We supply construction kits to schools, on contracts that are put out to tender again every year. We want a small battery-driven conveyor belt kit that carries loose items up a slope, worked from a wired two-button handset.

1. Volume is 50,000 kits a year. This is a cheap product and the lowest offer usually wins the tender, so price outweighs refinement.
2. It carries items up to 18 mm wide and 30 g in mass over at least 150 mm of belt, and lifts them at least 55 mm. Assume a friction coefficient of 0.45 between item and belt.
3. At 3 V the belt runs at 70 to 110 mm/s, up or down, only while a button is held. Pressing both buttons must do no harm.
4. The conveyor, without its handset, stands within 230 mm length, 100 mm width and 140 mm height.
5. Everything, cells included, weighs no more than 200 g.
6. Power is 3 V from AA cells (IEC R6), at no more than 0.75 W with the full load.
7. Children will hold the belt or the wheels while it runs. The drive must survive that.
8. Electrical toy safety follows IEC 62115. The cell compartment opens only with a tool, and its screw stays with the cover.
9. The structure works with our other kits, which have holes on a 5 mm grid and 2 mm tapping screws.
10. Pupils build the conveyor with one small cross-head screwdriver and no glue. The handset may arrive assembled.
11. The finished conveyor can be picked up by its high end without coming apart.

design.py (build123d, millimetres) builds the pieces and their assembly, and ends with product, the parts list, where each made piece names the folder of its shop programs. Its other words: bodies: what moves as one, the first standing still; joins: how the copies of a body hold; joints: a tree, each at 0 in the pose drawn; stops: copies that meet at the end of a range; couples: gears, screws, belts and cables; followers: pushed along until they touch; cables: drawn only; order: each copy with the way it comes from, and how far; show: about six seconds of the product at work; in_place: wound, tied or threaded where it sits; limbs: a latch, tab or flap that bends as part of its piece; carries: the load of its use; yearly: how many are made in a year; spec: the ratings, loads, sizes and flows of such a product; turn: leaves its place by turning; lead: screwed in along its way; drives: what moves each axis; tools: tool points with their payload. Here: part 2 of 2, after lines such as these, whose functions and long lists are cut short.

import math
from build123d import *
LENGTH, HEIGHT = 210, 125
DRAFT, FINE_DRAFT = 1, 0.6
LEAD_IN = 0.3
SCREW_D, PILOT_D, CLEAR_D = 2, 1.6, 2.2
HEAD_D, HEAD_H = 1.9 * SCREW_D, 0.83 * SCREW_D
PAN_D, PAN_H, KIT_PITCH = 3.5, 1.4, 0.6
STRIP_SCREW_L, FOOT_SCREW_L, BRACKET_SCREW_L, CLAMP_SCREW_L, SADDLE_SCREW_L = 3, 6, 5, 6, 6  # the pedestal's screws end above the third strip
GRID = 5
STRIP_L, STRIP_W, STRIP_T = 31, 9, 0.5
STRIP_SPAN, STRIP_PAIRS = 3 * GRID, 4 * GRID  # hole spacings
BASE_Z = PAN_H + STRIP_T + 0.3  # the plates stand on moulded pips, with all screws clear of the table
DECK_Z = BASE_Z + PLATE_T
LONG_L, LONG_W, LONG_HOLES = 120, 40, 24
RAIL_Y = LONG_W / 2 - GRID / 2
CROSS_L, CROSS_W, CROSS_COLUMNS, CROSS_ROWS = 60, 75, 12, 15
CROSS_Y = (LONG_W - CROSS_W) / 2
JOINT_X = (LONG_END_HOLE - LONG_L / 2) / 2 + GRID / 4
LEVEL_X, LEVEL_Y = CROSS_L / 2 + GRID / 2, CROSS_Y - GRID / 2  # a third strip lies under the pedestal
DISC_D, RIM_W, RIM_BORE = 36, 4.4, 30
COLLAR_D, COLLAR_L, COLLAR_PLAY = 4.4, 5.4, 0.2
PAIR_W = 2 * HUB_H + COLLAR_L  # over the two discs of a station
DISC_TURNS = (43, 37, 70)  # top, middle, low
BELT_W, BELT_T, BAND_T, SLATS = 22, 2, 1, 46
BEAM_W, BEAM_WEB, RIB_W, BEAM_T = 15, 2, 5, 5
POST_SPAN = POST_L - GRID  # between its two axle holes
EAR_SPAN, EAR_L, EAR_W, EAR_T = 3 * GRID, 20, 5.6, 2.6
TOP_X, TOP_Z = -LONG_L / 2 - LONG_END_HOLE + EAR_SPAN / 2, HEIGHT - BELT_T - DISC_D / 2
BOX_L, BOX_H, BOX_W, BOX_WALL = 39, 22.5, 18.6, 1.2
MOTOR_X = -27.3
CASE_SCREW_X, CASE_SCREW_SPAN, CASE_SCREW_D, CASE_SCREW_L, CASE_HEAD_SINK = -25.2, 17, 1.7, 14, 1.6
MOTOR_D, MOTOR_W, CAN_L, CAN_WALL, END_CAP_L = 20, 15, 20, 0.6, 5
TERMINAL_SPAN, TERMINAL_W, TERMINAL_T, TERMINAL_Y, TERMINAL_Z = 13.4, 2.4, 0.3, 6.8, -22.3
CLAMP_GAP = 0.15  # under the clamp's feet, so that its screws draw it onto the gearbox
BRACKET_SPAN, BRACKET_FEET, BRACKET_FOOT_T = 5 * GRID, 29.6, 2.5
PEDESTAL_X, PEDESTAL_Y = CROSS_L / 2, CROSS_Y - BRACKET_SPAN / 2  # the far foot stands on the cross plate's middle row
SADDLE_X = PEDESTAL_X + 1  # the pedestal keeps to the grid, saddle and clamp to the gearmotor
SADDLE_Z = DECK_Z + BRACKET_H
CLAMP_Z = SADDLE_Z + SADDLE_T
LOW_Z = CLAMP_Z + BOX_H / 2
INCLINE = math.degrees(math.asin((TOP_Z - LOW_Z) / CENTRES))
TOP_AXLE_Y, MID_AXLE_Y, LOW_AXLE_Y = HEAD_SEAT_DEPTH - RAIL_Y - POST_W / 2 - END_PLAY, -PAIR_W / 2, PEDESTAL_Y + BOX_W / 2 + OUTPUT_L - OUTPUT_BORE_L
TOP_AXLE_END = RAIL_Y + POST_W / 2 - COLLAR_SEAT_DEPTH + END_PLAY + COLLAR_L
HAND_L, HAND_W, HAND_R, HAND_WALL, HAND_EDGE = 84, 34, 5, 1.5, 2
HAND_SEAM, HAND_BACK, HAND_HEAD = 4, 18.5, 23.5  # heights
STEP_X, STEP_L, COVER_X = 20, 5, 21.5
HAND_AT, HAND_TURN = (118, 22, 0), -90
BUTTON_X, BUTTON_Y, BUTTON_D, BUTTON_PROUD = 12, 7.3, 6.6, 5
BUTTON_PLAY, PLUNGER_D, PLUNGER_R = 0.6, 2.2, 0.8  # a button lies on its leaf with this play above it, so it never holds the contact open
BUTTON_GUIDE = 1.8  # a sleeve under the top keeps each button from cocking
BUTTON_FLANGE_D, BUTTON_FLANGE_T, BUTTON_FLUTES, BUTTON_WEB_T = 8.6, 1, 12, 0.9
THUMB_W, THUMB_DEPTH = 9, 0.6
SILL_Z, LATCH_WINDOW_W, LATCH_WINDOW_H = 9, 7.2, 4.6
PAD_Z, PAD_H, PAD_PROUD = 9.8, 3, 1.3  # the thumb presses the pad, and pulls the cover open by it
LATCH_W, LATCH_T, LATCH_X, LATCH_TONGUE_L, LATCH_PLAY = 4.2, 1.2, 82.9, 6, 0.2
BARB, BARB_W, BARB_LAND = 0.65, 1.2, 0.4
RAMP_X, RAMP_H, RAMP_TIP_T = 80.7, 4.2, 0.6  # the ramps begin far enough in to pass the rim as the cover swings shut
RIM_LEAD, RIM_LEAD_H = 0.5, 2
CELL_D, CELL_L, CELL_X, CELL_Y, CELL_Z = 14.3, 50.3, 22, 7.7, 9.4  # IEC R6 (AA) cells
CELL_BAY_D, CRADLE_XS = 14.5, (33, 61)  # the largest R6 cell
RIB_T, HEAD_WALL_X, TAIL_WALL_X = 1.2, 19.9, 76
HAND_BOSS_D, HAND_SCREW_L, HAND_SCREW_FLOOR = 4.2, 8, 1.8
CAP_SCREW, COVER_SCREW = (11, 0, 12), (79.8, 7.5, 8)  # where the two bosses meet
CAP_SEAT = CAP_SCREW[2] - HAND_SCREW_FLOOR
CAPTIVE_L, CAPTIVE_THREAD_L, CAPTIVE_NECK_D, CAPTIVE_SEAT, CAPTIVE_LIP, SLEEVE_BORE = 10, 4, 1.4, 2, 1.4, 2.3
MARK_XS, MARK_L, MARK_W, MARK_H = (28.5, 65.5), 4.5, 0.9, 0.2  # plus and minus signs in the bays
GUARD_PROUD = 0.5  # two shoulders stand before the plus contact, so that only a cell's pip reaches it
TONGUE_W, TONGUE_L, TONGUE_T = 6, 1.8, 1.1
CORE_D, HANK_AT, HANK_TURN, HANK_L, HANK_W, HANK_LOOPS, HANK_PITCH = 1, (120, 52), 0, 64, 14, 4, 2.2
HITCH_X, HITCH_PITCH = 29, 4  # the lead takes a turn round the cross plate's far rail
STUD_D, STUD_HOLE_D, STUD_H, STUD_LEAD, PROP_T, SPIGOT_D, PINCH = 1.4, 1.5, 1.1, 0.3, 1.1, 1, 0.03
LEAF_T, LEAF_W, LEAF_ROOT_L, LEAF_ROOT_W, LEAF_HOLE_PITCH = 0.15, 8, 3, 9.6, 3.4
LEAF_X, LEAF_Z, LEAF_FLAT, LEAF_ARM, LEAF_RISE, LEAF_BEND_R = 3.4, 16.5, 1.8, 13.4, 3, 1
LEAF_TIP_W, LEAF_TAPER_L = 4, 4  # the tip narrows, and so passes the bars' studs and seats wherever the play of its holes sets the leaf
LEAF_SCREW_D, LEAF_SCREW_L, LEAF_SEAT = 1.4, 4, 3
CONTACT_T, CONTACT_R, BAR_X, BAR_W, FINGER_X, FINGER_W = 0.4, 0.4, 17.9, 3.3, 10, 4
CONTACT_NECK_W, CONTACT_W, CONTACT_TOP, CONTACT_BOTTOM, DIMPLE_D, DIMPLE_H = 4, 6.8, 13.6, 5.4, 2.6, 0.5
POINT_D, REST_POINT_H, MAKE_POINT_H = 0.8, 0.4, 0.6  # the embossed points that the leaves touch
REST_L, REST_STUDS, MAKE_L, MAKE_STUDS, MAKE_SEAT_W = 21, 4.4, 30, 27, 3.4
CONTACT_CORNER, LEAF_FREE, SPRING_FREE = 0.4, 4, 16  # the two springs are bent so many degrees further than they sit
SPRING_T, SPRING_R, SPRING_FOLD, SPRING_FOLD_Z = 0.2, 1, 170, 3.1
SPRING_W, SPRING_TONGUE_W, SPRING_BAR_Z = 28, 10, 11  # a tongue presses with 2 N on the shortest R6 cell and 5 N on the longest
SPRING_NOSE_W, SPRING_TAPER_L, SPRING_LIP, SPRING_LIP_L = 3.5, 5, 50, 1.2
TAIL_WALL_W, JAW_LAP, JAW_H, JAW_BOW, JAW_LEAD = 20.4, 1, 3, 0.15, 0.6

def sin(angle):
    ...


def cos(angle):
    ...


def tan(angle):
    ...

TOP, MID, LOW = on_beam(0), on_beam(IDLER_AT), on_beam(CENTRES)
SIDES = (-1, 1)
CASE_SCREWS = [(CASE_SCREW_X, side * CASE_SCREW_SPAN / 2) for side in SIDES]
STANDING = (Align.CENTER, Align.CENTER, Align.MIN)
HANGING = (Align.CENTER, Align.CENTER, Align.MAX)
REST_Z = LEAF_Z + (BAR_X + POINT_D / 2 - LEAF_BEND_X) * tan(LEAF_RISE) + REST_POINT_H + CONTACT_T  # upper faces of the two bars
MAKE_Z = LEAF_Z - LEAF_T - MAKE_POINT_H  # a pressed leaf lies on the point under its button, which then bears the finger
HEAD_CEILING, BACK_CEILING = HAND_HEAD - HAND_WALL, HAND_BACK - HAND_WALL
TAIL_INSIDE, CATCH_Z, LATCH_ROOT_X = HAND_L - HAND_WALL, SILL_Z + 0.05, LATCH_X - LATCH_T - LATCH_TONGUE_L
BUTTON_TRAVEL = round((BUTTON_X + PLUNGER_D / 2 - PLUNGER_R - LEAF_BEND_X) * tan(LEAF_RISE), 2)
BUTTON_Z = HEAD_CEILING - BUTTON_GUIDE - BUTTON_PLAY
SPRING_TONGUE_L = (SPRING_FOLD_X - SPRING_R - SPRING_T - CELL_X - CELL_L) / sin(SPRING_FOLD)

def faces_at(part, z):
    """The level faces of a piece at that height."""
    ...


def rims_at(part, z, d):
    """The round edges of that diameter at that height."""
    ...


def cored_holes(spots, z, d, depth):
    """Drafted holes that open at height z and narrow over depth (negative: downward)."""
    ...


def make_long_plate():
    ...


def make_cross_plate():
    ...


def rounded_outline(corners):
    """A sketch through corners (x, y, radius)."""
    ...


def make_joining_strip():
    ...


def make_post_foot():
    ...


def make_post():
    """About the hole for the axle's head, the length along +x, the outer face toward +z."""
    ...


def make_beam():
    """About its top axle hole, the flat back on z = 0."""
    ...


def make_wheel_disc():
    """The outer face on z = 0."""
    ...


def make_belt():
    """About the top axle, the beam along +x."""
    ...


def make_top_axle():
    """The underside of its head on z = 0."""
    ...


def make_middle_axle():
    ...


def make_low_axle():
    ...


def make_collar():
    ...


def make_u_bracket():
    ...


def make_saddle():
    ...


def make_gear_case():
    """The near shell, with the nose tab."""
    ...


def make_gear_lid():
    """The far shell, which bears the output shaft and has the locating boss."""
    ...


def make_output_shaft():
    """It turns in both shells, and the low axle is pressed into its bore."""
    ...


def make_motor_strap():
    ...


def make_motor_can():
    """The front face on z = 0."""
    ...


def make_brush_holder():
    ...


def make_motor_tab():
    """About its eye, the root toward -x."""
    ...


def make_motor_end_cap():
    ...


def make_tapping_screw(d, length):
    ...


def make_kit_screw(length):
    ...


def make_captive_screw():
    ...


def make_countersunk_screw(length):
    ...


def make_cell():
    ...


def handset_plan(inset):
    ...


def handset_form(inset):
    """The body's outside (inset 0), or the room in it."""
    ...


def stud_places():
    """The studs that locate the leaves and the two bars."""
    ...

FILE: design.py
def handset_fittings():
    """Walls, seats and bosses that hang in the body."""
    seats = [(LEAF_X - 0.5, side * y, LEAF_Z, length, width) for side in SIDES
             for y, length, width in ((BUTTON_Y, LEAF_SEAT + 1, LEAF_SEAT), (BUTTON_Y + LEAF_HOLE_PITCH, LEAF_SEAT, STUD_D + 0.2))]
    seats += [(BAR_X, 0, REST_Z, 2.2, REST_L - 2)] + [(BAR_X, side * (HAND_W - MAKE_SEAT_W - HAND_WALL) / 2, MAKE_Z, 2.2, MAKE_SEAT_W + HAND_WALL) for side in SIDES]
    walls = [(HEAD_WALL_X + RIB_T / 2, 0, HAND_SEAM + 0.5, RIB_T - 0.3, HAND_W), (TAIL_WALL_X + RIB_T / 2, 0, HAND_SEAM + 0.5, RIB_T - 0.3, TAIL_WALL_W)]
    walls += [(CELL_X + CELL_L / 2, 0, CELL_Z + 1, CELL_L - 16, RIB_T - 0.25)]
    walls += [((TAIL_WALL_X + HAND_L) / 2, side * COVER_SCREW[1], COVER_SCREW[2] + 1, HAND_L - TAIL_WALL_X - RIB_T, RIB_T - 0.25) for side in SIDES]
    guard = CELL_X + GUARD_PROUD - HEAD_WALL_X - RIB_T / 2
    walls += [(CELL_X + GUARD_PROUD - guard / 2, CELL_Y + side * (CONTACT_W + RIB_T + 0.2) / 2, CONTACT_BOTTOM, guard, RIB_T - 0.25) for side in SIDES]
    with BuildPart() as fittings:
        for x, y, z, length, width in seats + walls:
            with BuildSketch(Plane.XY.offset(z)):
                with Locations((x, y)):
                    Rectangle(length, width)
            extrude(amount=HAND_HEAD - z, taper=-FINE_DRAFT)
        for x in CRADLE_XS:
            with BuildSketch(Plane.XY.offset(CELL_Z + 1)):
                with Locations((x, 0)):
                    Rectangle(RIB_T - 0.25, HAND_W)
            extrude(amount=HAND_HEAD - CELL_Z, taper=-FINE_DRAFT)
        with Locations((CELL_X + CELL_L / 2, 0, CELL_Z)), GridLocations(0, 2 * CELL_Y, 1, 2):
            Cylinder(CELL_BAY_D / 2, CELL_L - 6, rotation=(0, 90, 0), mode=Mode.SUBTRACT)
        # The contacts' necks pass through the head wall
        with BuildSketch(Plane.XY.offset(HAND_SEAM)):
            with Locations((HEAD_WALL_X + RIB_T / 2, 0)), GridLocations(0, 2 * CELL_Y, 1, 2):
                Rectangle(2 * RIB_T, CONTACT_NECK_W + 0.8)
        extrude(amount=REST_Z + 0.2 - HAND_SEAM, taper=FINE_DRAFT, mode=Mode.SUBTRACT)
        # The cell spring's bar is bowed between a straight seat on the tail wall and a jaw at each end, which has a lead-in
        with Locations((TAIL_WALL_X, 0, BACK_CEILING - JAW_H)):
            Box(RIB_T / 2, TAIL_WALL_W, JAW_H + HAND_WALL, align=(Align.MIN, Align.CENTER, Align.MIN))
        face, mouth = TAIL_WALL_X - SPRING_T + JAW_BOW, BACK_CEILING - JAW_H - 2 * JAW_LEAD
        for side in SIDES:
            with BuildSketch(Plane.XZ.offset(side * (SPRING_W / 2 - JAW_LAP))):
                Polygon((face - RIB_T, HAND_BACK), (face - RIB_T, mouth), (face - JAW_LEAD, mouth), (face, BACK_CEILING - JAW_H), (face, HAND_BACK), align=None)
            extrude(amount=side * (HAND_W - SPRING_W))
            with Locations((face, side * (SPRING_W + HAND_WALL + 0.2) / 2, BACK_CEILING - JAW_H)):
                Box(RIB_T, HAND_WALL, JAW_H + HAND_WALL, align=STANDING)
        # Each bay has a minus sign at one end and a plus sign at the other
        with BuildSketch(Plane.XY.offset(BACK_CEILING - MARK_H)):
            with Locations(*[(x, side * CELL_Y) for x in MARK_XS for side in SIDES]):
                Rectangle(MARK_W, MARK_L)
            with Locations((MARK_XS[0], CELL_Y), (MARK_XS[1], -CELL_Y)):
                Rectangle(MARK_L, MARK_W)
        extrude(amount=HAND_WALL)
        for x, y, z in (CAP_SCREW, COVER_SCREW):
            with Locations((x, y, z)):
                Cone(HAND_BOSS_D / 2, HAND_BOSS_D / 2 + (HAND_HEAD - z) * tan(FINE_DRAFT), HAND_HEAD - z, align=STANDING)
            add(cored_holes([(x, y)], z, PILOT_D + 0.05, (HEAD_CEILING if x < STEP_X else BACK_CEILING) - z - 0.5), mode=Mode.SUBTRACT)
            chamfer(rims_at(fittings, z, PILOT_D + 0.05), LEAD_IN)
        add(handset_form(HAND_WALL / 2), mode=Mode.INTERSECT)
    return fittings.part


def thumb_scoop():
    """The hollow down the tail."""
    radius = (THUMB_W ** 2 / 4 + THUMB_DEPTH ** 2) / (2 * THUMB_DEPTH)
    with BuildPart() as scoop:
        with Locations(Pos(HAND_L - THUMB_DEPTH + radius, 0, HAND_SEAM)):
            Cone(radius, radius + HAND_HEAD * tan(DRAFT), HAND_HEAD, align=STANDING)
    return scoop.part


def rim_lead():
    """The chamfer inside the rim, on which the barbs ride in."""
    with BuildPart() as lead:
        with BuildSketch(Plane.XZ):
            Polygon((TAIL_INSIDE - RIM_LEAD, HAND_SEAM), (TAIL_INSIDE + RIM_LEAD, HAND_SEAM), (TAIL_INSIDE - RIM_LEAD, HAND_SEAM + 2 * RIM_LEAD_H), align=None)
        extrude(amount=THUMB_W / 2, both=True)
    return lead.part


def latch_window():
    """The window in the tail and the slot under it, seen along x."""
    with BuildSketch(Plane.YZ.offset(TAIL_INSIDE - HAND_WALL)) as window:
        with Locations((0, SILL_Z)):
            Rectangle(LATCH_WINDOW_W, LATCH_WINDOW_H, align=(Align.CENTER, Align.MIN))
        fillet(window.vertices().group_by(Axis.Y)[-1], 1.2)
        Rectangle(LATCH_W + 2 * LATCH_PLAY, SILL_Z, align=(Align.CENTER, Align.MIN))
    return window.sketch


def make_handset_body():
    """Open below; the contacts lie on its studs and seats."""
    with BuildPart() as body:
        add(handset_form(0))
        add(handset_form(HAND_WALL), mode=Mode.SUBTRACT)
        add(handset_fittings())
        with Locations((BUTTON_X, 0, HAND_HEAD)), GridLocations(0, 2 * BUTTON_Y, 1, 2):
            Cylinder(BUTTON_FLANGE_D / 2, HAND_WALL + BUTTON_GUIDE, align=HANGING)
            CounterSinkHole(BUTTON_D / 2 + 0.15, BUTTON_D / 2 + 0.55, HAND_WALL + BUTTON_GUIDE, 90)
        add(thumb_scoop(), mode=Mode.SUBTRACT)
        extrude(latch_window(), amount=3 * HAND_WALL, mode=Mode.SUBTRACT)
        add(rim_lead(), mode=Mode.SUBTRACT)
        with Locations((0, 0, HAND_SEAM)):
            Box(4 * HAND_WALL, 2 * CORE_D + 0.2, CORE_D, align=STANDING, mode=Mode.SUBTRACT)  # the lead's way out
        add(cored_holes([(LEAF_X, side * BUTTON_Y) for side in SIDES], LEAF_Z, 0.8 * LEAF_SCREW_D, LEAF_SCREW_L + 0.6), mode=Mode.SUBTRACT)
        with Locations(*stud_places()):
            Cylinder(STUD_D / 2, STUD_H - STUD_LEAD, align=HANGING)
            with Locations((0, 0, STUD_LEAD - STUD_H)):
                Cone(STUD_D / 2 - STUD_LEAD, STUD_D / 2, STUD_LEAD, align=HANGING)
    return body.part


def tray_form(inset):
    """The outside of cap and cover together (inset 0), or the room in them."""
    with BuildPart() as form:
        extrude(handset_plan(inset), amount=inset - HAND_SEAM, taper=DRAFT)
        fillet(faces_at(form, inset).edges(), HAND_EDGE - inset)
    return form.part


def screw_well(screw, seat):
    return cored_holes([screw[:2]], 0, HEAD_D + 0.6, seat)


def tray(start, end, screw, seat, floor, guides):
    """The part of the underside between two x, with a screw's seat sunk in a boss, and guides that enter the body."""
    inside = HAND_W / 2 - HAND_WALL
    with BuildPart() as part:
        add(tray_form(0))
        add(tray_form(HAND_WALL), mode=Mode.SUBTRACT)
        with BuildSketch(Plane.XY.offset(HAND_SEAM)):
            with Locations((start, 0)):
                Rectangle(end - start, 2 * HAND_W, align=(Align.MIN, Align.CENTER))
        extrude(amount=-HAND_SEAM, taper=DRAFT, mode=Mode.INTERSECT)
        with BuildSketch(Plane.XY.offset(HAND_WALL)):
            with Locations(screw[:2]):
                Circle(HEAD_D / 2 + 1.5)
        extrude(amount=seat + floor - HAND_WALL, taper=FINE_DRAFT)
        add(screw_well(screw, seat), mode=Mode.SUBTRACT)
        for x in guides:
            with Locations((x, 0, HAND_WALL)), GridLocations(0, 2 * inside - 1, 1, 2):
                Box(RIB_T, 2, HAND_SEAM - HAND_WALL, align=STANDING)
            with Locations((x, 0, HAND_SEAM)), GridLocations(0, 2 * inside - 1.6, 1, 2):
                Box(RIB_T, 1.3, RIB_T, align=STANDING)
    return part.part


def make_handset_cap():
    """A wall and crossed ribs back the plus contact, and a spigot keeps the minus contact on its studs."""
    plus, minus = MAKE_Z - CONTACT_T + PINCH, REST_Z - CONTACT_T + PINCH
    with BuildPart() as cap:
        add(tray(-1, COVER_X - 0.1, CAP_SCREW, CAP_SEAT, HAND_SCREW_FLOOR, (HAND_R + 2, BAR_X - 3)))
        with Locations(CAP_SCREW):
            Hole(CLEAR_D / 2)
        ribs = [((FINGER_X + BAR_X) / 2, side * BUTTON_Y, BAR_X - FINGER_X, PROP_T) for side in SIDES]
        ribs += [(BUTTON_X, side * BUTTON_Y, PROP_T, FINGER_W) for side in SIDES]
        for x, y, length, width in ribs + [(BAR_X, 0, PROP_T, MAKE_STUDS - 2 * STUD_HOLE_D + 1)]:
            with BuildSketch(Plane.XY.offset(plus)):
                with Locations((x, y)):
                    Rectangle(length, width)
            extrude(amount=HAND_WALL - plus, taper=-FINE_DRAFT)
        with Locations((BAR_X, 0, plus)):
            Cylinder(SPIGOT_D / 2, minus - plus, align=STANDING)
        chamfer(rims_at(cap, minus, SPIGOT_D), STUD_LEAD / 2)
    return cap.part


def latch_front():
    """The latch seen along x: under the barbs it narrows toward the floor."""
    half = [(LATCH_W / 2 - CATCH_Z * tan(FINE_DRAFT), 0), (LATCH_W / 2, CATCH_Z), (LATCH_W / 2, HAND_BACK)]
    with BuildSketch(Plane.YZ) as front:
        Polygon(*half, *[(-y, z) for y, z in half[::-1]], align=None)
    return front.sketch


def cover_latch():
    """Tongue, stem, thumb pad and two ramped barbs."""
    face, top, lean = HAND_L - THUMB_DEPTH + PAD_PROUD, PAD_Z + PAD_H, tan(FINE_DRAFT)
    side_view = [(LATCH_ROOT_X, 0, 0), (LATCH_X - PAD_Z * lean, 0, LATCH_T), (LATCH_X, PAD_Z, 0), (face, PAD_Z, 0.4), (face, top, 0.8),
                 (LATCH_X - LATCH_T + PAD_H * lean, top, 0), (LATCH_X - LATCH_T - (PAD_Z - LATCH_T) * lean, LATCH_T, 0.4), (LATCH_ROOT_X, LATCH_T, 0)]
    tip = TAIL_INSIDE - (SILL_Z - HAND_SEAM) * tan(DRAFT) + BARB
    with BuildPart() as latch:
        extrude(Plane.XZ * rounded_outline(side_view), amount=LATCH_W, both=True)
        extrude(latch_front(), amount=2 * HAND_L, mode=Mode.INTERSECT)
        for side in SIDES:
            with BuildSketch(Plane.XZ.offset(side * LATCH_W / 2)):
                Polygon((RAMP_X, CATCH_Z), (tip, CATCH_Z), (tip, CATCH_Z + BARB_LAND), (RAMP_X + RAMP_TIP_T, CATCH_Z + RAMP_H),
                        (RAMP_X + RAMP_H * lean, CATCH_Z + RAMP_H), align=None)
            extrude(amount=side * BARB_W)
    return latch.part


def make_cell_cover():
    """A tongue hooks over the cap's floor; a latch and a screw hold the tail."""
    x, y, boss = COVER_SCREW
    lip = CAPTIVE_SEAT + CAPTIVE_LIP
    with BuildPart() as cover:
        add(tray(COVER_X + 0.1, HAND_L + 1, COVER_SCREW, CAPTIVE_SEAT, CAPTIVE_LIP, (COVER_X + 12, CELL_X + CELL_L - 2)))
        with Locations(COVER_SCREW):
            Cone(HAND_BOSS_D / 2 + (boss - lip) * tan(FINE_DRAFT), HAND_BOSS_D / 2, boss - lip, align=HANGING)
            Hole(PILOT_D / 2)
        add(cored_holes([(x, y)], boss, SLEEVE_BORE, lip - boss), mode=Mode.SUBTRACT)
        with Locations(*[(x, 0, HAND_WALL) for x in CRADLE_XS]):
            Box(RIB_T, 2 * CELL_Y + GRID, CELL_Z - CELL_BAY_D / 2 - HAND_WALL, align=STANDING)
        with BuildSketch(Plane.XZ):
            Polygon((COVER_X - TONGUE_L, HAND_WALL + 0.15), (COVER_X + 0.1, HAND_WALL + 0.15), (COVER_X + 0.1, HAND_WALL / 2), (COVER_X + 3, HAND_WALL / 2),
                    (COVER_X + 3, HAND_WALL + TONGUE_T), (COVER_X - TONGUE_L, HAND_WALL + TONGUE_T), align=None)
        extrude(amount=TONGUE_W / 2, both=True)
        # The latch: slits free its tongue, and the barbs' undersides are open through them
        with Locations((LATCH_ROOT_X, 0)):
            Box(HAND_L, LATCH_W + 2 * BARB_W + LATCH_PLAY, HAND_SEAM, align=(Align.MIN, Align.CENTER, Align.MIN), mode=Mode.SUBTRACT)
        add(cover_latch())
    return cover.part


def make_button():
    """The top of its flange on z = 0."""
    top, plunger = HAND_HEAD + BUTTON_PROUD - BUTTON_Z, LEAF_Z + BUTTON_TRAVEL - BUTTON_Z
    with BuildPart() as button:
        with BuildSketch():
            Circle(BUTTON_D / 2)
        extrude(amount=top, taper=FINE_DRAFT)
        fillet(faces_at(button, top).edges(), 0.4)
        with BuildSketch(Plane.XY.offset(top)):
            with PolarLocations(BUTTON_D / 2 + 0.3, BUTTON_FLUTES):
                Circle(0.6)
        extrude(amount=0.5 - BUTTON_PROUD, taper=FINE_DRAFT, mode=Mode.SUBTRACT)
        Cylinder(BUTTON_FLANGE_D / 2, BUTTON_FLANGE_T, align=HANGING)
        with BuildSketch(Plane.XY.offset(-BUTTON_FLANGE_T)):
            Circle(BUTTON_D / 2 - 1.2)
        extrude(amount=top + BUTTON_FLANGE_T - 2, taper=FINE_DRAFT, mode=Mode.SUBTRACT)
        with Locations((0, 0, plunger)):
            Cone(PLUNGER_D / 2, PLUNGER_D / 2 + (top - 2 - plunger) * tan(FINE_DRAFT), top - 2 - plunger, align=STANDING)
        fillet(rims_at(button, plunger, PLUNGER_D), PLUNGER_R)
        # Four webs tie the plunger to the wall
        web = [(BUTTON_D / 2 - 1, top - 1.5), (BUTTON_D / 2 - 0.5, -BUTTON_FLANGE_T), (PLUNGER_D / 2 - 0.3, plunger + PLUNGER_R)]
        for plane in (Plane.XZ, Plane.YZ):
            with BuildSketch(plane):
                Polygon(*web, *[(-x, z) for x, z in web[::-1]], align=None)
            extrude(amount=BUTTON_WEB_T / 2, both=True)
    return button.part


def bent_section(start, heading, thickness, moves):
    """A strip seen along y. One face starts at (x, z) and the metal lies to its right; a move is a length, or (angle to the left, inner radius)."""
    here, edges = Vector(*start), []
    with BuildSketch(Plane.XZ) as section:
        with BuildLine():
            right = Vector(sin(heading), -cos(heading))
            Line(here, here + right * thickness)
            for move in moves:
                if isinstance(move, tuple):
                    angle, radius = move
                    centre = here + right * (-radius if angle > 0 else radius + thickness)
                    for point in (here, here + right * thickness):
                        ThreePointArc(*[centre + (point - centre).rotate(Axis.Z, angle * part) for part in (0, 0.5, 1)])
                    here, right = centre + (here - centre).rotate(Axis.Z, angle), right.rotate(Axis.Z, angle)
                else:
                    ahead = right.rotate(Axis.Z, 90) * move
                    for point in (here, here + right * thickness):
                        Line(point, point + ahead)
                    here += ahead
            Line(here, here + right * thickness)
        make_face()
    return section.sketch


def make_switch_leaf():
    """About its screw hole, the seated face on z = 0; the other two holes take a stud and the soldered core."""
    tip = LEAF_FLAT + (LEAF_BEND_R + LEAF_T) * sin(LEAF_RISE) + LEAF_ARM * cos(LEAF_RISE)
    half = [(0, LEAF_W / 2, 0), (tip - LEAF_TAPER_L, LEAF_W / 2, 0), (tip, LEAF_TIP_W / 2, 0)]
    with BuildPart() as leaf:
        extrude(bent_section((0, 0), 0, LEAF_T, [LEAF_FLAT, (LEAF_RISE, LEAF_BEND_R), LEAF_ARM]), amount=LEAF_W / 2, both=True)
        extrude(rounded_outline(half + [(x, -y, r) for x, y, r in half[::-1]]), amount=LEAF_W, both=True, mode=Mode.INTERSECT)
        with BuildSketch():
            RectangleRounded(LEAF_ROOT_L, LEAF_ROOT_W, CONTACT_CORNER)
        extrude(amount=-LEAF_T)
        with GridLocations(0, LEAF_HOLE_PITCH, 1, 3):
            Hole(STUD_HOLE_D / 2)
    return leaf.part


CONTACT_X = CELL_X - DIMPLE_H - BAR_X  # the plate's face toward the cell, from the middle of the bar
REST_HOLES, MAKE_HOLES = [side * REST_STUDS / 2 for side in SIDES], [k * MAKE_STUDS / 2 for k in (-1, 0, 1)]


def cell_contact(level, length, holes, y, point_x, point_h, fingers=()):
    """A bar across both leaves, its upper face on z = 0, with a point for each (down, if point_h is negative), and a plate bent down in front of the cell at y."""
    bend = CONTACT_R + CONTACT_T
    with BuildPart() as contact:
        section = bent_section((0, 0), 0, CONTACT_T, [CONTACT_X - bend, (-90, CONTACT_R), level - bend - CONTACT_TOP])
        extrude(Pos(0, y) * section, amount=CONTACT_NECK_W / 2, both=True)
        with BuildSketch():
            RectangleRounded(BAR_W, length, CONTACT_CORNER)
            for finger in fingers:
                with Locations((0, finger)):
                    RectangleRounded(BAR_X - FINGER_X, FINGER_W, CONTACT_CORNER, align=(Align.MAX, Align.CENTER))
        extrude(amount=-CONTACT_T)
        with Locations(*[(0, hole) for hole in holes]):
            Hole(STUD_HOLE_D / 2)
        faces = (0, -CONTACT_T) if point_h > 0 else (-CONTACT_T, 0)
        for z, mode in zip(faces, (Mode.ADD, Mode.SUBTRACT)):
            with Locations(*[Pos(point_x - BAR_X, side * BUTTON_Y, z) * Rot(0 if point_h > 0 else 180, 0, 0) for side in SIDES]):
                Cone(POINT_D / 2 + abs(point_h), POINT_D / 2, abs(point_h), align=STANDING, mode=mode)
        with BuildSketch(Plane.YZ.offset(CONTACT_X)):
            with Locations((y, CONTACT_TOP - level)):
                RectangleRounded(CONTACT_W, CONTACT_TOP - CONTACT_BOTTOM, CONTACT_CORNER, align=(Align.CENTER, Align.MAX))
        extrude(amount=-CONTACT_T)
        for x, mode in ((CONTACT_X, Mode.ADD), (CONTACT_X - CONTACT_T, Mode.SUBTRACT)):
            with Locations(Pos(x, y, CELL_Z - level) * Rot(0, 90, 0)):
                Cone(DIMPLE_D / 2 + DIMPLE_H, DIMPLE_D / 2, DIMPLE_H, align=STANDING, mode=mode)
    return contact.part


def make_minus_contact():
    return cell_contact(REST_Z, REST_L, REST_HOLES, -CELL_Y, BAR_X, -REST_POINT_H)


def make_plus_contact():
    """A finger reaches under each button; the cap's spigot passes through its middle hole."""
    return cell_contact(MAKE_Z, MAKE_L, MAKE_HOLES, CELL_Y, BUTTON_X, MAKE_POINT_H, (-BUTTON_Y, BUTTON_Y))


def spring_tongue():
    """One tongue of the cell spring: back, fold, tapered arm, nose and lip."""
    outside = SPRING_R + SPRING_T
    root = (outside * (cos(SPRING_FOLD) - 1), 0, SPRING_FOLD_Z - BACK_CEILING - outside * sin(SPRING_FOLD))
    arm = Plane(root, x_dir=(-sin(SPRING_FOLD), 0, -cos(SPRING_FOLD)), z_dir=(-cos(SPRING_FOLD), 0, sin(SPRING_FOLD)))
    moves = [SPRING_BAR_Z - SPRING_FOLD_Z, (-SPRING_FOLD, SPRING_R), SPRING_TONGUE_L, (-SPRING_LIP, SPRING_R), SPRING_LIP_L]
    with BuildPart() as tongue:
        extrude(bent_section((0, SPRING_BAR_Z - BACK_CEILING), -90, SPRING_T, moves), amount=SPRING_TONGUE_W / 2, both=True)
        with BuildSketch(arm):
            Polygon((0, SPRING_TONGUE_W / 2), (SPRING_TAPER_L, SPRING_NOSE_W / 2), (2 * SPRING_TONGUE_L, SPRING_NOSE_W / 2),
                    (2 * SPRING_TONGUE_L, SPRING_TONGUE_W), (0, SPRING_TONGUE_W), align=None)
            mirror(about=Plane.XZ)
        extrude(amount=2 * SPRING_R, both=True, mode=Mode.SUBTRACT)
    return tongue.part


def make_cell_spring():
    """Joins the two cells at the tail; about the corner between the body's ceiling and its tail wall."""
    bar = SPRING_BAR_Z - BACK_CEILING
    with BuildPart() as spring:
        with BuildSketch(Plane.YZ):
            RectangleRounded(SPRING_W, -bar, CONTACT_CORNER, align=(Align.CENTER, Align.MAX))
        extrude(amount=-SPRING_T)
        tongue = spring_tongue()
        with GridLocations(0, 2 * CELL_Y, 1, 2):
            add(tongue)
    return spring.part


# ---------------------------------------------------------------- places

AWAY, TOWARD, FLIPPED = Rot(-90, 0, 0), Rot(90, 0, 0), Rot(180, 0, 0)  # a piece's z points to +y, -y, -z
SLOPE = Pos(TOP) * Rot(0, INCLINE, 0)
GEARBOX = Pos(LOW.X, PEDESTAL_Y, LOW.Z) * AWAY
MOTOR = Location(Plane((LOW.X + MOTOR_X, PEDESTAL_Y, LOW.Z), x_dir=(0, 0, 1), z_dir=(1, 0, 0)))
HANDSET = Pos(*HAND_AT) * Rot(0, 0, HAND_TURN)
STRIPS = [Pos(x, y, BASE_Z - STRIP_T) for x, y in ((JOINT_X, -RAIL_Y), (JOINT_X, RAIL_Y), (LEVEL_X, LEVEL_Y))]
STRIP_SCREWS = [place * Pos(side * STRIP_SPAN / 2, 0) for place in STRIPS[:2] for side in SIDES]
STRIP_SCREWS += [STRIPS[2] * Pos(u * STRIP_PAIRS / 2, v * GRID / 2) for u in SIDES for v in SIDES]
FEET = [Pos(TOP_X, side * RAIL_Y, DECK_Z) for side in SIDES]
BRACKETS = [Pos(PEDESTAL_X, PEDESTAL_Y, DECK_Z) * Rot(0, 0, 180), Pos(SADDLE_X, PEDESTAL_Y, CLAMP_Z + CLAMP_GAP)]
POSTS = [Pos(TOP_X, -RAIL_Y, TOP_Z) * Rot(0, 90, 0) * TOWARD, Pos(TOP_X, RAIL_Y, TOP_Z - POST_SPAN) * Rot(0, -90, 0) * AWAY]
COLLARS = [Pos(station) * Pos(0, -COLLAR_L / 2) * AWAY for station in (TOP, MID, LOW)] + [Pos(TOP) * Pos(0, TOP_AXLE_END) * TOWARD]
BRACKET_SCREWS = [Pos(-side * GRID / 2, side * BRACKET_SPAN / 2, BRACKET_FOOT_T) for side in SIDES]
DISCS = [Pos(station) * Rot(0, -turn, 0) * Pos(0, side * PAIR_W / 2) * facing for station, turn in zip((TOP, MID, LOW), DISC_TURNS) for side, facing in zip(SIDES, (AWAY, TOWARD))]

if __name__ == "__main__":
    strip, foot, post, disc, bracket = make_joining_strip(), make_post_foot(), make_post(), make_wheel_disc(), make_u_bracket()
    collar, button, leaf, cell = make_collar(), make_button(), make_switch_leaf(), make_cell()
    strip_screw, foot_screw, bracket_screw, clamp_screw = [make_kit_screw(length) for length in (STRIP_SCREW_L, FOOT_SCREW_L, BRACKET_SCREW_L, CLAMP_SCREW_L)]
    saddle_screw, case_screw = make_countersunk_screw(SADDLE_SCREW_L), make_tapping_screw(CASE_SCREW_D, CASE_SCREW_L)
    leaf_screw, tab = make_tapping_screw(LEAF_SCREW_D, LEAF_SCREW_L), make_motor_tab()
    assembly = Compound(children=[
        Pos(-LONG_L / 2, 0, BASE_Z) * make_long_plate(),  # Long plate-1
        Pos(CROSS_L / 2, CROSS_Y, BASE_Z) * make_cross_plate(),  # Cross plate-1
        *[place * strip for place in STRIPS],  # Joining strip
        *[place * FLIPPED * strip_screw for place in STRIP_SCREWS],  # Strip screw
        *[place * foot for place in FEET],  # Post foot
        *[place * Pos(side * EAR_SPAN / 2, 0, EAR_T) * foot_screw for place in FEET for side in SIDES],  # Foot screw
        *[place * post for place in POSTS],  # Post
        *[place * bracket for place in BRACKETS],  # U bracket
        *[BRACKETS[0] * place * bracket_screw for place in BRACKET_SCREWS],  # Bracket screw
        *[BRACKETS[1] * place * clamp_screw for place in BRACKET_SCREWS],  # Clamp screw
        Pos(SADDLE_X, PEDESTAL_Y, SADDLE_Z) * make_saddle(),  # Saddle-1
        *[Pos(PEDESTAL_X, PEDESTAL_Y + side * GRID, CLAMP_Z) * saddle_screw for side in SIDES],  # Saddle screw
        SLOPE * Pos(0, BEAM_T / 2) * TOWARD * make_beam(),  # Beam-1
        SLOPE * TOWARD * make_belt(),  # Belt-1
        *[place * disc for place in DISCS],  # Wheel disc
        Pos(TOP_X, TOP_AXLE_Y, TOP_Z) * AWAY * make_top_axle(),  # Top axle-1
        Pos(MID.X, MID_AXLE_Y, MID.Z) * AWAY * make_middle_axle(),  # Middle axle-1
        Pos(LOW.X, LOW_AXLE_Y, LOW_Z) * AWAY * make_low_axle(),  # Low axle-1
        *[place * collar for place in COLLARS],  # Collar
        GEARBOX * FLIPPED * make_gear_case(),  # Gear case-1
        GEARBOX * make_gear_lid(),  # Gear lid-1
        *[GEARBOX * Pos(x, y, BOX_W / 2 - CASE_HEAD_SINK) * case_screw for x, y in CASE_SCREWS],  # Case screw
        GEARBOX * make_output_shaft(),  # Output shaft-1
        GEARBOX * make_motor_strap(),  # Motor strap-1
        MOTOR * make_motor_can(),  # Motor can-1
        MOTOR * make_motor_end_cap(),  # Motor end cap-1
        MOTOR * make_brush_holder(),  # Brush holder-1
        *[MOTOR * Pos(0, TERMINAL_Y, TERMINAL_Z) * Rot(0, turn, 0) * Pos(TERMINAL_SPAN / 2, 0) * tab for turn in (0, 180)],  # Motor tab
        HANDSET * make_handset_body(),  # Handset body-1
        HANDSET * make_handset_cap(),  # Handset cap-1
        HANDSET * make_cell_cover(),  # Cell cover-1
        HANDSET * Pos(*CAP_SCREW[:2], CAP_SEAT) * FLIPPED * make_tapping_screw(SCREW_D, HAND_SCREW_L),  # Handset screw-1
        HANDSET * Pos(*COVER_SCREW[:2], CAPTIVE_SEAT) * FLIPPED * make_captive_screw(),  # Cover screw-1
        HANDSET * Pos(BUTTON_X, -BUTTON_Y, BUTTON_Z) * button,  # Red button-1
        HANDSET * Pos(BUTTON_X, BUTTON_Y, BUTTON_Z) * button,  # Green button-1
        *[HANDSET * Pos(LEAF_X, side * BUTTON_Y, LEAF_Z) * leaf for side in SIDES],  # Switch leaf
        *[HANDSET * Pos(LEAF_X, side * BUTTON_Y, LEAF_Z - LEAF_T) * FLIPPED * leaf_screw for side in SIDES],  # Leaf screw
        HANDSET * Pos(BAR_X, 0, REST_Z) * make_minus_contact(),  # Minus contact-1
        HANDSET * Pos(BAR_X, 0, MAKE_Z) * make_plus_contact(),  # Plus contact-1
        HANDSET * Pos(TAIL_WALL_X, 0, BACK_CEILING) * make_cell_spring(),  # Cell spring-1
        HANDSET * Pos(CELL_X, -CELL_Y, CELL_Z) * Rot(0, 90, 0) * cell,  # Cell-1
        HANDSET * Pos(CELL_X + CELL_L, CELL_Y, CELL_Z) * Rot(0, -90, 0) * cell,  # Cell-2
    ])


def at(place, x=0, y=0, z=0):
    """A point of a placed frame, in the product's coordinates."""
    return list((place * Pos(x, y, z)).position)


def made(folder, material, finish, **more):
    return {"folder": folder, "material": material, "finish": finish, **more}


def tapping_thread(d, start, end):
    return [{"male": True, "d": d, "pitch": -KIT_PITCH, "from": [0, 0, start], "to": [0, 0, end]}]


def kit_screw(kind, length):
    head, start = ("pan-head", 0) if kind == "PB" else ("countersunk", -SCREW_D / 2)
    return {"bought": f"flat-ended {head} tapping screw {kind} {SCREW_D}x{length}", "material": "steel", "finish": "nickel",
            "threads": tapping_thread(SCREW_D, start, -length)}


def gearmotor_part(material, finish, grams):
    return {"bought": GEARMOTOR, "material": material, "finish": finish, "grams": grams}


def copies(name, *numbers):
    return [f"{name}-{k}" for k in numbers]


def hinge(name, body, point):
    return {"name": name, "type": "hinge", "on": "frame", "moves": body, "at": list(point), "axis": [0, 1, 0]}


def put(names, way, travel):
    return {"put": [names] if isinstance(names, str) else names, "from": list(way), "travel": travel}


def lead_core(side):
    """One core of the twin lead: from a leaf's root round the screw boss, out of the handset, through a hank and round its middle, round a rail, to a motor tab."""
    beside, table, notch = -side * (CORE_D / 2 + 0.03), 0.9 * CORE_D, HAND_SEAM + CORE_D / 2
    boss, _, seat = CAP_SCREW
    wrap, turn = seat + 1.3 + side * 0.65, 3 * CORE_D
    inside = [(LEAF_X, side * (BUTTON_Y - LEAF_HOLE_PITCH), LEAF_Z - LEAF_T), (LEAF_X + 1, side * 3.9, wrap + 0.8), (boss - turn, side * 3.7, wrap)]
    inside += [(boss + turn * sin(angle), side * turn * cos(angle), wrap) for angle in range(0, 181, 45)]
    inside += [(boss - 3.4, -side * 1.7, wrap), (5.5, -side, 9), (3.8, beside, notch + 0.4), (HAND_WALL, beside, notch), (0, beside, notch)]
    hank = Pos(*HANK_AT) * Rot(0, 0, HANK_TURN)
    waist, binding = 5 * CORE_D, 4 * CORE_D  # the height of the hank's middle, and the radius of the turns that bind it
    middle = [at(HANDSET, -4, 0, notch), at(HANDSET, -14, -4, table + 0.5), at(hank, -12, -4, 2 * CORE_D)]
    for k in range(HANK_LOOPS):
        way, rise, reach, width = (-1) ** k, 1.1 * CORE_D * k, HANK_L / 2 - 2 * k, HANK_W / 2 - 0.4 * k
        loop = ((reach - 1.6 * width, -width), (reach, 0), (reach - 1.6 * width, width))
        middle += [at(hank, 0, 0, waist - 2 * CORE_D + rise)] + [at(hank, way * x, y, table + rise) for x, y in loop]
    middle += [at(hank, -9, 4, waist + binding - CORE_D)]
    bound = [at(hank, HANK_PITCH * (angle / 360 - 1) - beside, -binding * sin(angle), waist + binding * cos(angle)) for angle in range(0, 721, 60)]
    onward = [at(hank, 6, -10, 5 * CORE_D), at(hank, -16, -17, 4 * CORE_D)]
    onward += [(CROSS_L + 15, LONG_W, table), (HITCH_X + 10, LONG_W - 3, table), (HITCH_X + 1, LONG_W / 2 + 7, table)]
    rail = [(2.4, 0), (-2.4, 0), (-5.4, turn), (-2.4, 2 * turn), (2.4, 2 * turn), (5.4, turn)]
    hitch = [Vector(HITCH_X - beside - k * HITCH_PITCH / len(rail), RAIL_Y + y, BASE_Z / 2 + z) for k, (y, z) in enumerate(rail + rail[:3])]
    rise = [(HITCH_X - 10, RAIL_Y - 9, DECK_Z + 7), (8, -4, DECK_Z + 17)] + [at(MOTOR, -MOTOR_D / 2 - 4, y, TERMINAL_Z) for y in (-4, 8)]
    points = [Vector(at(HANDSET, *point)) for point in inside] + alongside(middle, beside) + [Vector(point) for point in bound] + alongside(onward, beside) + hitch + alongside(rise, beside)
    points += [Vector(at(MOTOR, side * TERMINAL_SPAN / 2 + x, TERMINAL_Y + y, TERMINAL_Z + z)) for x, y, z in ((-4.5, 5.5 + side, -1.5 * beside), (-0.5, 3.5, -beside), (0, 0, 0))]
    return {"d": CORE_D, "finish": "#bdbab0 plastic", "through": [["frame", list(point), list(way)] for point, way in zip(points, headings(points))]}


def alongside(line, offset):
    """The points of a line, moved level to its right."""
    points = [Vector(point) for point in line]
    return [point + way.cross(Vector(UP)).normalized() * offset for point, way in zip(points, headings(points))]

def headings(points):
    """The direction of a smooth line at each of its points."""
    steps = [(b - a).normalized() for a, b in zip(points, points[1:])]
    return [(a + b).normalized() for a, b in zip(steps[:1] + steps, steps + steps[-1:])]


YELLOW, LEMON, ORANGE, BLACK, WHITE = "#ffd600 plastic", "#e8dc1e plastic", "#ff8a00 plastic", "#141615 plastic", "#f2efe6 plastic"
GEARMOTOR = "TT geared DC motor 120:1, single shaft, slip clutch 0.08 N m, 3 V, 45 rpm, 0.8 A stalled"
UP, DOWN, FAR, NEAR = (0, 0, 1), (0, 0, -1), (0, 1, 0), (0, -1, 0)
GEARMOTOR_PARTS = ["Gear case-1", "Gear lid-1", "Output shaft-1", "Motor can-1", "Motor end cap-1", "Brush holder-1", "Motor strap-1",
                   *copies("Motor tab", 1, 2), *copies("Case screw", 1, 2)]
ACROSS_HANDSET = [-sin(HAND_TURN), cos(HAND_TURN), 0]

product = {
    "name": "Tabletop inclined conveyor kit",
    "yearly": 50000,
    "pieces": {
        "Long plate": made("long_plate", "ABS", YELLOW),
        "Cross plate": made("cross_plate", "ABS", YELLOW),
        "Joining strip": made("joining_strip", "steel DC01", "zinc steel"),
        "Post foot": made("post_foot", "ABS", YELLOW),
        "Post": made("post", "ABS", YELLOW),
        "U bracket": made("u_bracket", "ABS", YELLOW),
        "Saddle": made("saddle", "ABS", ORANGE),
        "Beam": made("beam", "ABS", YELLOW),
        "Belt": made("belt", "TPE", "#262a2a rubber"),
        "Wheel disc": made("wheel_disc", "PP", YELLOW),
        "Top axle": made("top_axle", "cold-heading steel C10C", "nickel"),
        "Middle axle": made("middle_axle", "cold-heading steel C10C", "nickel"),
        "Low axle": made("low_axle", "cold-heading steel C10C", "nickel"),
        "Collar": made("collar", "HDPE", ORANGE),
        "Handset body": made("handset_body", "ABS", BLACK),
        "Handset cap": made("handset_cap", "ABS", BLACK),
        "Cell cover": made("cell_cover", "ABS", BLACK),
        "Red button": made("button", "ABS", "#e02010 plastic"),
        "Green button": made("button", "ABS", "#6ee04a plastic"),
        "Switch leaf": made("switch_leaf", "stainless spring steel 301", "nickel"),
        "Minus contact": made("minus_contact", "brass C260", "nickel"),
        "Plus contact": made("plus_contact", "brass C260", "nickel"),
        "Cell spring": made("cell_spring", "stainless spring steel 301", "stainless steel", flexible=True),
        "Gear case": gearmotor_part("ABS", LEMON, 5.5),
        "Gear lid": gearmotor_part("ABS", LEMON, 5),
        "Output shaft": gearmotor_part("acetal (POM)", WHITE, 1.5),
        "Motor can": gearmotor_part("steel", "zinc steel", 16),
        "Motor end cap": gearmotor_part("PA6", BLACK, 0.9),
        "Brush holder": gearmotor_part("PA6", WHITE, 0.06),
        "Motor tab": gearmotor_part("copper", "copper", 0.02),
        "Motor strap": gearmotor_part("TPU", "clear", 0.5),
        "Case screw": {**gearmotor_part("steel", "zinc steel", 0.25), "threads": tapping_thread(CASE_SCREW_D, 0, -CASE_SCREW_L)},
        "Cell": {"bought": "CELL AA", "grams": 23},
        "Strip screw": kit_screw("PB", STRIP_SCREW_L),
        "Foot screw": kit_screw("PB", FOOT_SCREW_L),
        "Bracket screw": kit_screw("PB", BRACKET_SCREW_L),
        "Clamp screw": kit_screw("PB", CLAMP_SCREW_L),
        "Saddle screw": kit_screw("KB", SADDLE_SCREW_L),
        "Handset screw": {"bought": f"TAPPING {SCREW_D}x{HAND_SCREW_L}"},
        "Cover screw": {"bought": f"captive pan-head tapping screw {SCREW_D}x{CAPTIVE_L} with a relieved shank", "material": "steel", "finish": "nickel",
                        "threads": tapping_thread(SCREW_D, CAPTIVE_THREAD_L - CAPTIVE_L, -CAPTIVE_L)},
        "Leaf screw": {"bought": f"TAPPING {LEAF_SCREW_D}x{LEAF_SCREW_L}"},
    },
    "bodies": {
        "frame": ["Long plate-1"],
        "low wheels": ["Low axle-1", "Output shaft-1", "Collar-3", *copies("Wheel disc", 5, 6)],
        "middle wheels": ["Middle axle-1", "Collar-2", *copies("Wheel disc", 3, 4)],
        "top wheels": ["Top axle-1", *copies("Collar", 1, 4), *copies("Wheel disc", 1, 2)],
        "red button": ["Red button-1"],
        "green button": ["Green button-1"],
    },
    "joins": [
        *[[f"Post-{k}", f"Post foot-{k}", "press"] for k in (1, 2)],
        *[[f"Wheel disc-{k + 1}", f"{('Top', 'Middle', 'Low')[k // 2]} axle-1", "press"] for k in range(6)],
        *[[f"Collar-{k}", f"{station} axle-1", "press"] for k, station in enumerate(("Top", "Middle", "Low", "Top"), 1)],
        ["Low axle-1", "Output shaft-1", "press"],
        *[["U bracket-2", shell, "snap"] for shell in ("Gear case-1", "Gear lid-1")],
        ["Cell cover-1", "Handset body-1", "snap"],
        ["Cell spring-1", "Handset body-1", "press"],
    ],
    "joints": [
        hinge("belt drive", "low wheels", LOW),
        hinge("middle idler", "middle wheels", MID),
        hinge("top idler", "top wheels", TOP),
        *[{"name": name, "type": "slide", "on": "frame", "moves": name, "at": at(HANDSET, BUTTON_X, side * BUTTON_Y, HAND_HEAD), "axis": DOWN, "range": [-BUTTON_PLAY, BUTTON_TRAVEL]}
          for name, side in zip(("red button", "green button"), SIDES)],
    ],
    "stops": [{"joint": f"{colour.lower()} button", "at": -BUTTON_PLAY, "between": [f"{colour} button-1", "Handset body-1"]} for colour in ("Red", "Green")]
    + [{"joint": f"{colour} button", "at": BUTTON_TRAVEL, "between": [f"{colour.title()} button-1", f"{colour} leaf"]} for colour in ("red", "green")]
    + [{"joint": f"{colour} leaf", "at": angle, "between": [f"{colour} leaf", contact]}
       for colour in ("red", "green") for angle, contact in ((0, "Minus contact-1"), (LEAF_RISE, "Plus contact-1"))],
    "couples": [
        {"follows": idler, "drive": "belt drive", "between": copies("Wheel disc", near + far, 5 + far), "belt": "Belt-1"}
        for idler, near in (("top idler", 1), ("middle idler", 3)) for far in (0, 1)
    ],
    "limbs": [{"name": f"{colour} leaf", "of": f"Switch leaf-{k}", "box": [[LEAF_FLAT, -LEAF_W, -1], [LEAF_FLAT + LEAF_ARM + 1, LEAF_W, 2]],
               "at": at(HANDSET, LEAF_X + LEAF_FLAT, side * BUTTON_Y, LEAF_Z - LEAF_T / 2), "axis": ACROSS_HANDSET, "range": [0, LEAF_RISE]}
              for k, colour, side in zip((1, 2), ("red", "green"), SIDES)],
    "followers": [{"joint": f"{colour} leaf", "between": [f"{colour} leaf", f"{colour.title()} button-1"], "toward": -1} for colour in ("red", "green")],
    # If the wheels are held, the gearmotor's clutch slips at the peak torque, under half of what the stalled motor would give
    "drives": [{"joint": "belt drive", "by": ["Gear case-1", "Output shaft-1"], "rated": 0.025, "peak": 0.08, "speed": 270, "brake": False}],
    "tools": [{"on": "Wheel disc-5", "at": list(LOW + Vector(sin(INCLINE), 0, cos(INCLINE)) * (DISC_D / 2 + BELT_T)), "payload_kg": 0.03}],
    # One rail: 3 V from two AA cells in series through the cell spring; 0.15 A idle, 0.8 A stalled.
    # The motor hangs between the two switch leaves, one core of the lead (0.14 mm2, 2 A) to each.
    # At rest both leaves touch the minus contact, which shorts the motor and brakes it; a button lifts its leaf off minus before it meets plus.
    # Green runs the belt uphill, red downhill, both together stop it. There is no board, fuse, holding brake, encoder, sensor or fan:
    # the alkaline cells lie behind a cover with a captive screw, and current flows only while a button is held.
    # The cores are soldered to the leaves and twisted into the motor's tabs; the twin is drawn as two wires
    "cables": [lead_core(side) for side in SIDES],
    "order": [
        put("Long plate-1", UP, 10),
        put("Cross plate-1", (1, 0, 0), 10),
        put(copies("Joining strip", 1, 2, 3), DOWN, 10),
        put(copies("Strip screw", *range(1, 9)), DOWN, 10),
        put(["U bracket-1", *copies("Post foot", 1, 2)], UP, 20),
        put(copies("Foot screw", 1, 2, 3, 4) + copies("Bracket screw", 1, 2), UP, 30),
        put("Saddle-1", UP, 20),
        put(copies("Saddle screw", 1, 2), UP, 10),
        # All that is pressed on an axle is pressed at the bench, the gearmotor lying on its side; the unit then goes down on the base as one
        {"group": "belt unit", "steps": [
            put("Beam-1", UP, 10),
            {"group": "top wheel", "steps": [put("Post-1", UP, 10), put("Top axle-1", NEAR, 50), put("Wheel disc-1", FAR, 40), put("Collar-1", FAR, 35)]},
            put("@top wheel", NEAR, 35),
            {"group": "middle wheel", "steps": [put("Wheel disc-3", UP, 10), put("Middle axle-1", FAR, 10), put("Collar-2", FAR, 15)]},
            put("@middle wheel", NEAR, 15),
            put(copies("Wheel disc", 2, 4), FAR, 30),
            {"group": "low wheel", "steps": [put("Wheel disc-6", UP, 10), put("Low axle-1", NEAR, 10), put("Collar-3", NEAR, 25)]},
            put("@low wheel", FAR, 25),
            put("Wheel disc-5", NEAR, 20),
            {"put": ["Belt-1"], "in_place": "wound"},  # the closed loop is stretched over the discs from the far side
            put(GEARMOTOR_PARTS, NEAR, 15),
            put("Post-2", FAR, 20),
            put("Collar-4", FAR, 10)]},
        put("@belt unit", UP, 20),
        put("U bracket-2", UP, 30),
        put(copies("Clamp screw", 1, 2), UP, 30),
        {"group": "handset", "steps": [
            put("Handset body-1", UP, 10),
            put(["Red button-1", "Green button-1"], DOWN, 30),
            put(["Minus contact-1", "Cell spring-1"], DOWN, 20),
            put(copies("Switch leaf", 1, 2), DOWN, 20),
            put(copies("Leaf screw", 1, 2), DOWN, 20),
            put("Plus contact-1", DOWN, 20),
            put("Handset cap-1", DOWN, 16),
            put("Handset screw-1", DOWN, 20),
            put(copies("Cell", 1, 2), DOWN, 20),
            {"put": ["Cell cover-1"], "turn": {"at": at(HANDSET, COVER_X, 0, HAND_WALL / 2), "axis": ACROSS_HANDSET, "angle": 10},
             "path": [[3 * cos(HAND_TURN), 3 * sin(HAND_TURN), 0], [0, 0, -15]]},
            {**put("Cover screw-1", DOWN, 12), "lead": KIT_PITCH, "at": at(HANDSET, *COVER_SCREW)}]},
        put("@handset", UP, 20),
    ],
    "show": [
        {"move": {"green button": BUTTON_TRAVEL}, "seconds": 0.3},
        {"move": {"belt drive": -810}, "seconds": 3, "steady": True},
        {"move": {"green button": 0}, "seconds": 0.3},
        {"move": {"red button": BUTTON_TRAVEL}, "seconds": 0.3},
        {"move": {"belt drive": -270}, "seconds": 2, "steady": True},
        {"move": {"red button": 0}, "seconds": 0.3},
    ],
    "carries": [{"on": ["Beam-1"], "newtons": 0.3}],
    "spec": {"grams": 180, "size": [None, None, HEIGHT], "volts": 3, "watts": 0.75,
             "loads": [{"joint": "belt drive", "newton_metres": 0.08}]},
}
